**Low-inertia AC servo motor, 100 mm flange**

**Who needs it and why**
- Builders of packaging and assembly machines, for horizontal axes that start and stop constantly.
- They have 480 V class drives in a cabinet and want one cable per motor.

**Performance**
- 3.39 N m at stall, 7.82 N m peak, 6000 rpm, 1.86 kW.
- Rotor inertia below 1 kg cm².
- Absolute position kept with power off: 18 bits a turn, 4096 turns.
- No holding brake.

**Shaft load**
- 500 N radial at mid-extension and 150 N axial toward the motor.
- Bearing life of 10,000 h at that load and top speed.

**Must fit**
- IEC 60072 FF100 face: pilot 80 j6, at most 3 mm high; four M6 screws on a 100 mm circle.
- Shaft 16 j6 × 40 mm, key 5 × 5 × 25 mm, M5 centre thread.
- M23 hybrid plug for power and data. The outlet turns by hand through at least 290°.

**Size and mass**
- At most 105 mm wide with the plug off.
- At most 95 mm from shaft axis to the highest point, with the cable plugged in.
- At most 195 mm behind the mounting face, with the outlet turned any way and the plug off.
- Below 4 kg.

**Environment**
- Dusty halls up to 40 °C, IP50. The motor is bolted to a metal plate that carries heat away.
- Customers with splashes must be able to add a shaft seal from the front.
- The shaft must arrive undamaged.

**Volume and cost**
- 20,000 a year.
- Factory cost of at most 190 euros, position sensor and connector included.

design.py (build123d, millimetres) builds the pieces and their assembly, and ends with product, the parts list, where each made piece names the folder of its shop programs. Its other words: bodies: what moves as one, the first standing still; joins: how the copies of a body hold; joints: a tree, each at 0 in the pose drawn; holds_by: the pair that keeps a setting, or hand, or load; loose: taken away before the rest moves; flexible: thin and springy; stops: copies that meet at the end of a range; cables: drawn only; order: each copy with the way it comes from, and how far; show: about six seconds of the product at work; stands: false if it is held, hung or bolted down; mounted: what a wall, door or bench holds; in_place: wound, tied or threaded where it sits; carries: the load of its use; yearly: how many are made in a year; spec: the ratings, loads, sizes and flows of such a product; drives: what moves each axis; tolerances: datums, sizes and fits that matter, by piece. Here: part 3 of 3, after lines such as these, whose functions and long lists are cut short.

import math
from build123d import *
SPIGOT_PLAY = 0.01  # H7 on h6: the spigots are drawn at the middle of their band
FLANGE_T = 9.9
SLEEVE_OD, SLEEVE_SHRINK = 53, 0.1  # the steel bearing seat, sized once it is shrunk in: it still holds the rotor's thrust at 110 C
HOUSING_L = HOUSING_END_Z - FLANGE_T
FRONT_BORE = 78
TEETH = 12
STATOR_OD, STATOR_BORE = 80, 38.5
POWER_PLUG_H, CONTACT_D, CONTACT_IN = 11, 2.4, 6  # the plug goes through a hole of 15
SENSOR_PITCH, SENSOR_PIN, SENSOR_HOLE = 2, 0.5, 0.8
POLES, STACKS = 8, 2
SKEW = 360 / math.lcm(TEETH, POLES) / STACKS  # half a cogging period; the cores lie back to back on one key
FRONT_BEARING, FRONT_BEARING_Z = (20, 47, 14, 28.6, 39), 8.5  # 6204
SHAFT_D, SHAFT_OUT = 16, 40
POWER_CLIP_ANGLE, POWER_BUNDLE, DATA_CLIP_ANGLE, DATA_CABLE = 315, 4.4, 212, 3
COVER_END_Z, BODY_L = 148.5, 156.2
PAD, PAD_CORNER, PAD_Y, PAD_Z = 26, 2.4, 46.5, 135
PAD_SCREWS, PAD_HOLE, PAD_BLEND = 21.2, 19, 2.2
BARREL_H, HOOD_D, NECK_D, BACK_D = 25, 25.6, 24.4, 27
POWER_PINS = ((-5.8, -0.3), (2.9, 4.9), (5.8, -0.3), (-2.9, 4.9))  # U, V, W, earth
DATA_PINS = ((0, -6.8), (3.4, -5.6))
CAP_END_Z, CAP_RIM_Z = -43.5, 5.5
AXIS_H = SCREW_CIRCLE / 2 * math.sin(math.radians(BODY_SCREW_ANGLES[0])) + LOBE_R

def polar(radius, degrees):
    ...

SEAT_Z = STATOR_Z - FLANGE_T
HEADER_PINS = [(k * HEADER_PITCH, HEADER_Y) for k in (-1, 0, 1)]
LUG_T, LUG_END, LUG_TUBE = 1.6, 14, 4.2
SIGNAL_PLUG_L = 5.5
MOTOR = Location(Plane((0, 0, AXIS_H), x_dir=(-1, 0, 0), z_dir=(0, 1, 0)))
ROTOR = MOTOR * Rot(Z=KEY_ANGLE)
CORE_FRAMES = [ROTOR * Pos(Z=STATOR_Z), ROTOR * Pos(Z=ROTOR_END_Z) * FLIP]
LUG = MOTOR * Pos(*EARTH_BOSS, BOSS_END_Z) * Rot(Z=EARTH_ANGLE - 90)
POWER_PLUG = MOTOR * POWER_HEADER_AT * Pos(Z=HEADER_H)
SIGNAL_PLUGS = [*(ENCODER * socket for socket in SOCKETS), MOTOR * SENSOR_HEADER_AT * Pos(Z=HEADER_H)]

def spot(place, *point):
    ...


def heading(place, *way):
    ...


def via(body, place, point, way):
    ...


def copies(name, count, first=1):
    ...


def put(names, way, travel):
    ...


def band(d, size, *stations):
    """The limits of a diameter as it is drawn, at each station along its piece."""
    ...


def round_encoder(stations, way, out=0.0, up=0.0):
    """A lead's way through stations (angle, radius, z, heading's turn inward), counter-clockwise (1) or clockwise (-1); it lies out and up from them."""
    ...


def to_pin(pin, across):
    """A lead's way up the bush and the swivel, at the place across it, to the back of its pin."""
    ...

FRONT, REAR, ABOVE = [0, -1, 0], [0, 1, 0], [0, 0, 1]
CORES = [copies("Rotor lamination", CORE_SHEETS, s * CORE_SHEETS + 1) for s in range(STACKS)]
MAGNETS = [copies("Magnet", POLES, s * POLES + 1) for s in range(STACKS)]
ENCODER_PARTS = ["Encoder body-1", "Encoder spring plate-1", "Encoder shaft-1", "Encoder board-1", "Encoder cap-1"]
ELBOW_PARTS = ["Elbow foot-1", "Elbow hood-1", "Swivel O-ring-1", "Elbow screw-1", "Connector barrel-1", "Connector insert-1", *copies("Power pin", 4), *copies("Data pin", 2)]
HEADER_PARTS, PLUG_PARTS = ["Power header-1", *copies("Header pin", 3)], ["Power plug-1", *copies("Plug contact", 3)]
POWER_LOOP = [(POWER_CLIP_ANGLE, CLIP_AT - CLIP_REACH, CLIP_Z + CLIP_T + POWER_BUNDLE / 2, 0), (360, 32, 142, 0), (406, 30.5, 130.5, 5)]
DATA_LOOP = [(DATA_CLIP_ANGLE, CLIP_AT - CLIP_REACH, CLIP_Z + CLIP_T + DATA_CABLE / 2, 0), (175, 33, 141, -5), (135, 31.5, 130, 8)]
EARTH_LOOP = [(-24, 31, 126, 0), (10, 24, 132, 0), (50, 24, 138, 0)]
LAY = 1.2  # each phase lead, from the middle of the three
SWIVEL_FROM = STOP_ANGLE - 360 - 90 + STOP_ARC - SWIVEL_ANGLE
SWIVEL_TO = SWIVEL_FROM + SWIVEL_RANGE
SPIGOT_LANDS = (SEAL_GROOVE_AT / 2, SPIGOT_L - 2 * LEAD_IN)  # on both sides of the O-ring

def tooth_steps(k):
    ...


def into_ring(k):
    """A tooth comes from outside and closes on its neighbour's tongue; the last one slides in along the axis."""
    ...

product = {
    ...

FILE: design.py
    "stops": [{"joint": "swivel", "at": end, "between": ["Elbow foot-1", "Connector base-1"]} for end in (SWIVEL_FROM, SWIVEL_TO)],
    # 4 coils x 60 turns a phase give 0.78 N m/A rms with the magnets at 100 C: 3.4 N m at 4.4 A. Cold, 320 V come back at 6000 rpm.
    # At 1860 W it loses 85 W in copper, 35 W in iron and 15 W else: on its heat-sink plate at 40 C the housing runs at about 100 C and the winding at 120 C.
    "drives": [{"joint": "shaft", "by": ["Coil-1", "Magnet-1"], "rated": 3.39, "peak": 7.82, "speed": 36000, "brake": False}],
    # Power rail: the cabinet's servo drive, 480 V AC class, 6.2 A continuous and 20 A peak (crest). Fuses, current limit and safe torque-off are the drive's.
    #   Winding: pins U, V, W; three 1.5 mm2 ETFE leads for 600 V; power plug; header; wiring board; terminal pins; twelve coils in star.
    #   Earth: the fourth power pin; one 1.5 mm2 lead; lug and screw of its own on the rear shield; bare, screwed joint faces to housing, flange, cover and connector.
    # Encoder rail: the drive's feedback port, 7 to 12 V DC, 0.15 A, on the data pair.
    #   Encoder: two data pins; a twisted pair of 0.14 mm2 in a screen, which is bonded to the connector's shell, and an FEP jacket for 600 V; signal plug 1.
    #   Thermistor: its own tracks on the board, under resin; sensor header; signal plug 3; two leads; signal plug 2. The encoder reports it and its own heat.
    #   The drive cuts off at 130 C in the winding or 110 C in the encoder, within the ratings of board, plugs and encoder. There is no brake and no fan.
    "cables": [
        *[{"d": 2, "finish": f"{colour} plastic", "through": [via("frame", POWER_PLUG, (x, 0, POWER_PLUG_H), (0, 0, 1)), *round_encoder(POWER_LOOP, 1, *polar(LAY, place)), *to_pin(pin, across)]}
          for colour, (x, _), place, pin, across in zip(("brown", "black", "blue"), HEADER_PINS, (90, 210, 330), POWER_PINS, ((-5, 4), (-2, -4), (-5, 0)))],
        {"d": 2, "finish": "green plastic", "through": [via("frame", LUG, (LUG_END - 1, 0, LUG_TUBE / 2), (1, 0, 0)), via("frame", MOTOR, (*polar(EARTH_LOOP[0][1], EARTH_LOOP[0][0]), EARTH_LOOP[0][2]), (0, 0, 1)),
                                                       *round_encoder(EARTH_LOOP[1:], 1), *to_pin(POWER_PINS[3], (-3, 2))]},
        {"d": DATA_CABLE, "finish": "grey plastic", "through": [via("frame", SIGNAL_PLUGS[0], (0, 0, SIGNAL_PLUG_L), (0, 0, 1)), *round_encoder(DATA_LOOP, -1), *to_pin([(a + b) / 2 for a, b in zip(*DATA_PINS)], (5, 0))]},
        *[{"d": 0.8, "finish": f"{colour} plastic", "through": [via("frame", SIGNAL_PLUGS[2], (x, 0, SIGNAL_PLUG_L), (0, 0, 1)), via("frame", SIGNAL_PLUGS[1], (x, 0, SIGNAL_PLUG_L), (0, 0, -1))]}
          for colour, x in (("red", -SENSOR_PITCH / 2), ("black", SENSOR_PITCH / 2))],
    ],
    "order": [
        *[{"group": f"tooth {k + 1}", "steps": tooth_steps(k)} for k in range(TEETH)],
        {"group": "board", "steps": [{"put": ["Wiring board-1"]}, put(HEADER_PARTS, REAR, 10), put("Sensor header-1", REAR, 10), put("Thermistor-1", FRONT, 10)]},
        {"group": "stator", "steps": [*map(into_ring, range(TEETH)), put("Retaining ring-1", FRONT, 20), put("Retaining ring-2", REAR, 20)]},
        # The teeth are all alike, so any of their grooves may take the pins; the board, which goes in one way only, sets the phases.
        {"group": "housing", "steps": [
            {"put": ["Stator housing-1"]}, put("Dowel-1", FRONT, 15), put("Dowel-2", REAR, 15), put(copies("Stator pin", 2), [0, 0, -1], 10), put("@stator", REAR, 95),
            put("@board", REAR, 25), {"put": ["Potting-1"], "in_place": "poured"}]},
        *[{"group": f"core {s + 1}", "steps": [put(name, way, 5) for name in CORES[s]]} for s, way in enumerate((REAR, FRONT))],
        {"group": "rotor", "steps": [
            {"put": ["Shaft-1"]}, put("Balance ring-1", REAR, 90), put("Core key-1", heading(ROTOR, 1, 0, 0), 10), put("@core 1", REAR, 90), put("@core 2", REAR, 65),
            put("Balance ring-2", REAR, 35),
            *[put(name, heading(CORE_FRAMES[s], *polar(1, SKEW / 2 + p * 360 / POLES), 0), 10) for s in range(STACKS) for p, name in enumerate(MAGNETS[s])],
            {"put": ["Magnet band-1"], "in_place": "wound"}, put(["Rear bearing inner ring-1", "Rear bearing outer ring-1"], REAR, 20)]},
        {"group": "shield", "steps": [{"put": ["Rear shield-1"]}, put("Rear O-ring-1", FRONT, 15), put("Wave spring-1", FRONT, 20), put("Seat O-ring-1", FRONT, 15)]},
        {"group": "cover", "steps": [
            {"put": ["Encoder cover-1"]}, put("Lead bush-1", ABOVE, 12), put(["Connector base-1", "Base O-ring-1", "Friction sleeve-1", *ELBOW_PARTS], ABOVE, 15),
            # Each screw slips in sideways under the elbow, which is then swung aside for the key.
            *[{"put": [f"Base screw-{n + 1}"], "path": [[0, 0, 8.2], [math.copysign(15, place.position.X), 0, 0]]} for n, place in enumerate(GridLocations(PAD_SCREWS, PAD_SCREWS, 2, 2))]]},
        {"put": ["Front flange-1"]},
        put("Bearing sleeve-1", REAR, 30),
        put("Front O-ring-1", REAR, 20),
        put(["Front bearing outer ring-1", "Front bearing inner ring-1"], FRONT, 30),
        put("Bore circlip-1", FRONT, 15),
        put("@rotor", REAR, 70),
        put("Shaft circlip-1", FRONT, 55),
        put("@housing", REAR, 115),
        put(copies("Body screw", 4), FRONT, 25),
        put("@shield", REAR, 25),
        put(copies("Shield screw", 4), REAR, 25),
        put(ENCODER_PARTS, REAR, 25),
        put("Draw screw-1", REAR, 55),
        put(copies("Wing screw", 2), REAR, 40),
        put("Cover gasket-1", REAR, 40),
        put("Signal plug-3", REAR, 35),
        put("Signal plug-2", heading(SIGNAL_PLUGS[1], 0, 0, 1), 4),
        # The connector's leads come with their plugs and lug on, and the cover lies beside the motor while they are fixed.
        put("Earth lug-1", REAR, 35),
        put(["Earth screw-1", "Earth washer-1"], REAR, 45),
        put(PLUG_PARTS, REAR, 40),
        put("Signal plug-1", heading(SIGNAL_PLUGS[0], 0, 0, 1), 4),
        put(["Power clip-1", "Data clip-1"], REAR, 25),
        put(copies("Clip screw", 2), REAR, 30),
        put("@cover", REAR, 45),
        put(copies("Cover screw", 4), REAR, 55),
        put("Warning label-1", [-1, 0, 0], 10), put("Warning label-2", [1, 0, 0], 10), put("Rating plate-1", [0, 0, -1], 10),
        put("Key-1", heading(ROTOR, 1, 0, 0), 10),
        put("Shaft cap-1", FRONT, 50),
    ],
    "show": [
        {"move": {"cap": 60}, "seconds": 1},
        {"move": {"swivel": 173}, "seconds": 1.2},
        {"move": {"shaft": 90}, "seconds": 0.5},
        {"move": {"shaft": -90}, "seconds": 0.6},
        {"move": {"shaft": 1440}, "seconds": 2, "steady": True},
        {"move": {"swivel": 0}, "seconds": 1},
    ],
    "carries": [{"on": ["Shaft-1"], "newtons": 500}],
    "stands": False,
    "mounted": ["Front flange-1"],
    "tolerances": {
        "Front flange": {"features": [*band(SLEEVE_OD, "H6", FRONT_BEARING_Z), *band(FRONT_BORE - SPIGOT_PLAY, "js6", *(FLANGE_T + z for z in SPIGOT_LANDS))]},
        "Bearing sleeve": {"features": band(SLEEVE_OD + SLEEVE_SHRINK, "js6", FRONT_BEARING_Z)},
        "Stator housing": {"features": [*band(FRONT_BORE, "H7", SEAT_Z / 2), *band(STATOR_OD, "H7", HOUSING_L / 2)]},
        "Rear shield": {"features": band(STATOR_OD - SPIGOT_PLAY, "js6", *(-z for z in SPIGOT_LANDS))},
    },
    "spec": {
        "size": [2 * AXIS_H, BODY_L - CAP_END_Z, AXIS_H + PAD_Y + BARREL_H + HOOD_D / 2],
        "grams": 3560,
        "mates": [["Front flange-1", "PCD 100"], ["Shaft-1", "M5"]],
        "volts": 480, "watts": 1860, "ip": 50,
        "loads": [{"on": "Shaft-1", "newtons": 500, "way": [0, 0, -1], "at": spot(MOTOR, 0, 0, -SHAFT_OUT / 2)},
                  {"on": "Shaft-1", "newtons": 150, "way": REAR, "at": spot(MOTOR, 0, 0, -SHAFT_OUT)},
                  {"joint": "shaft", "newton_metres": 7.82}],
    },
}
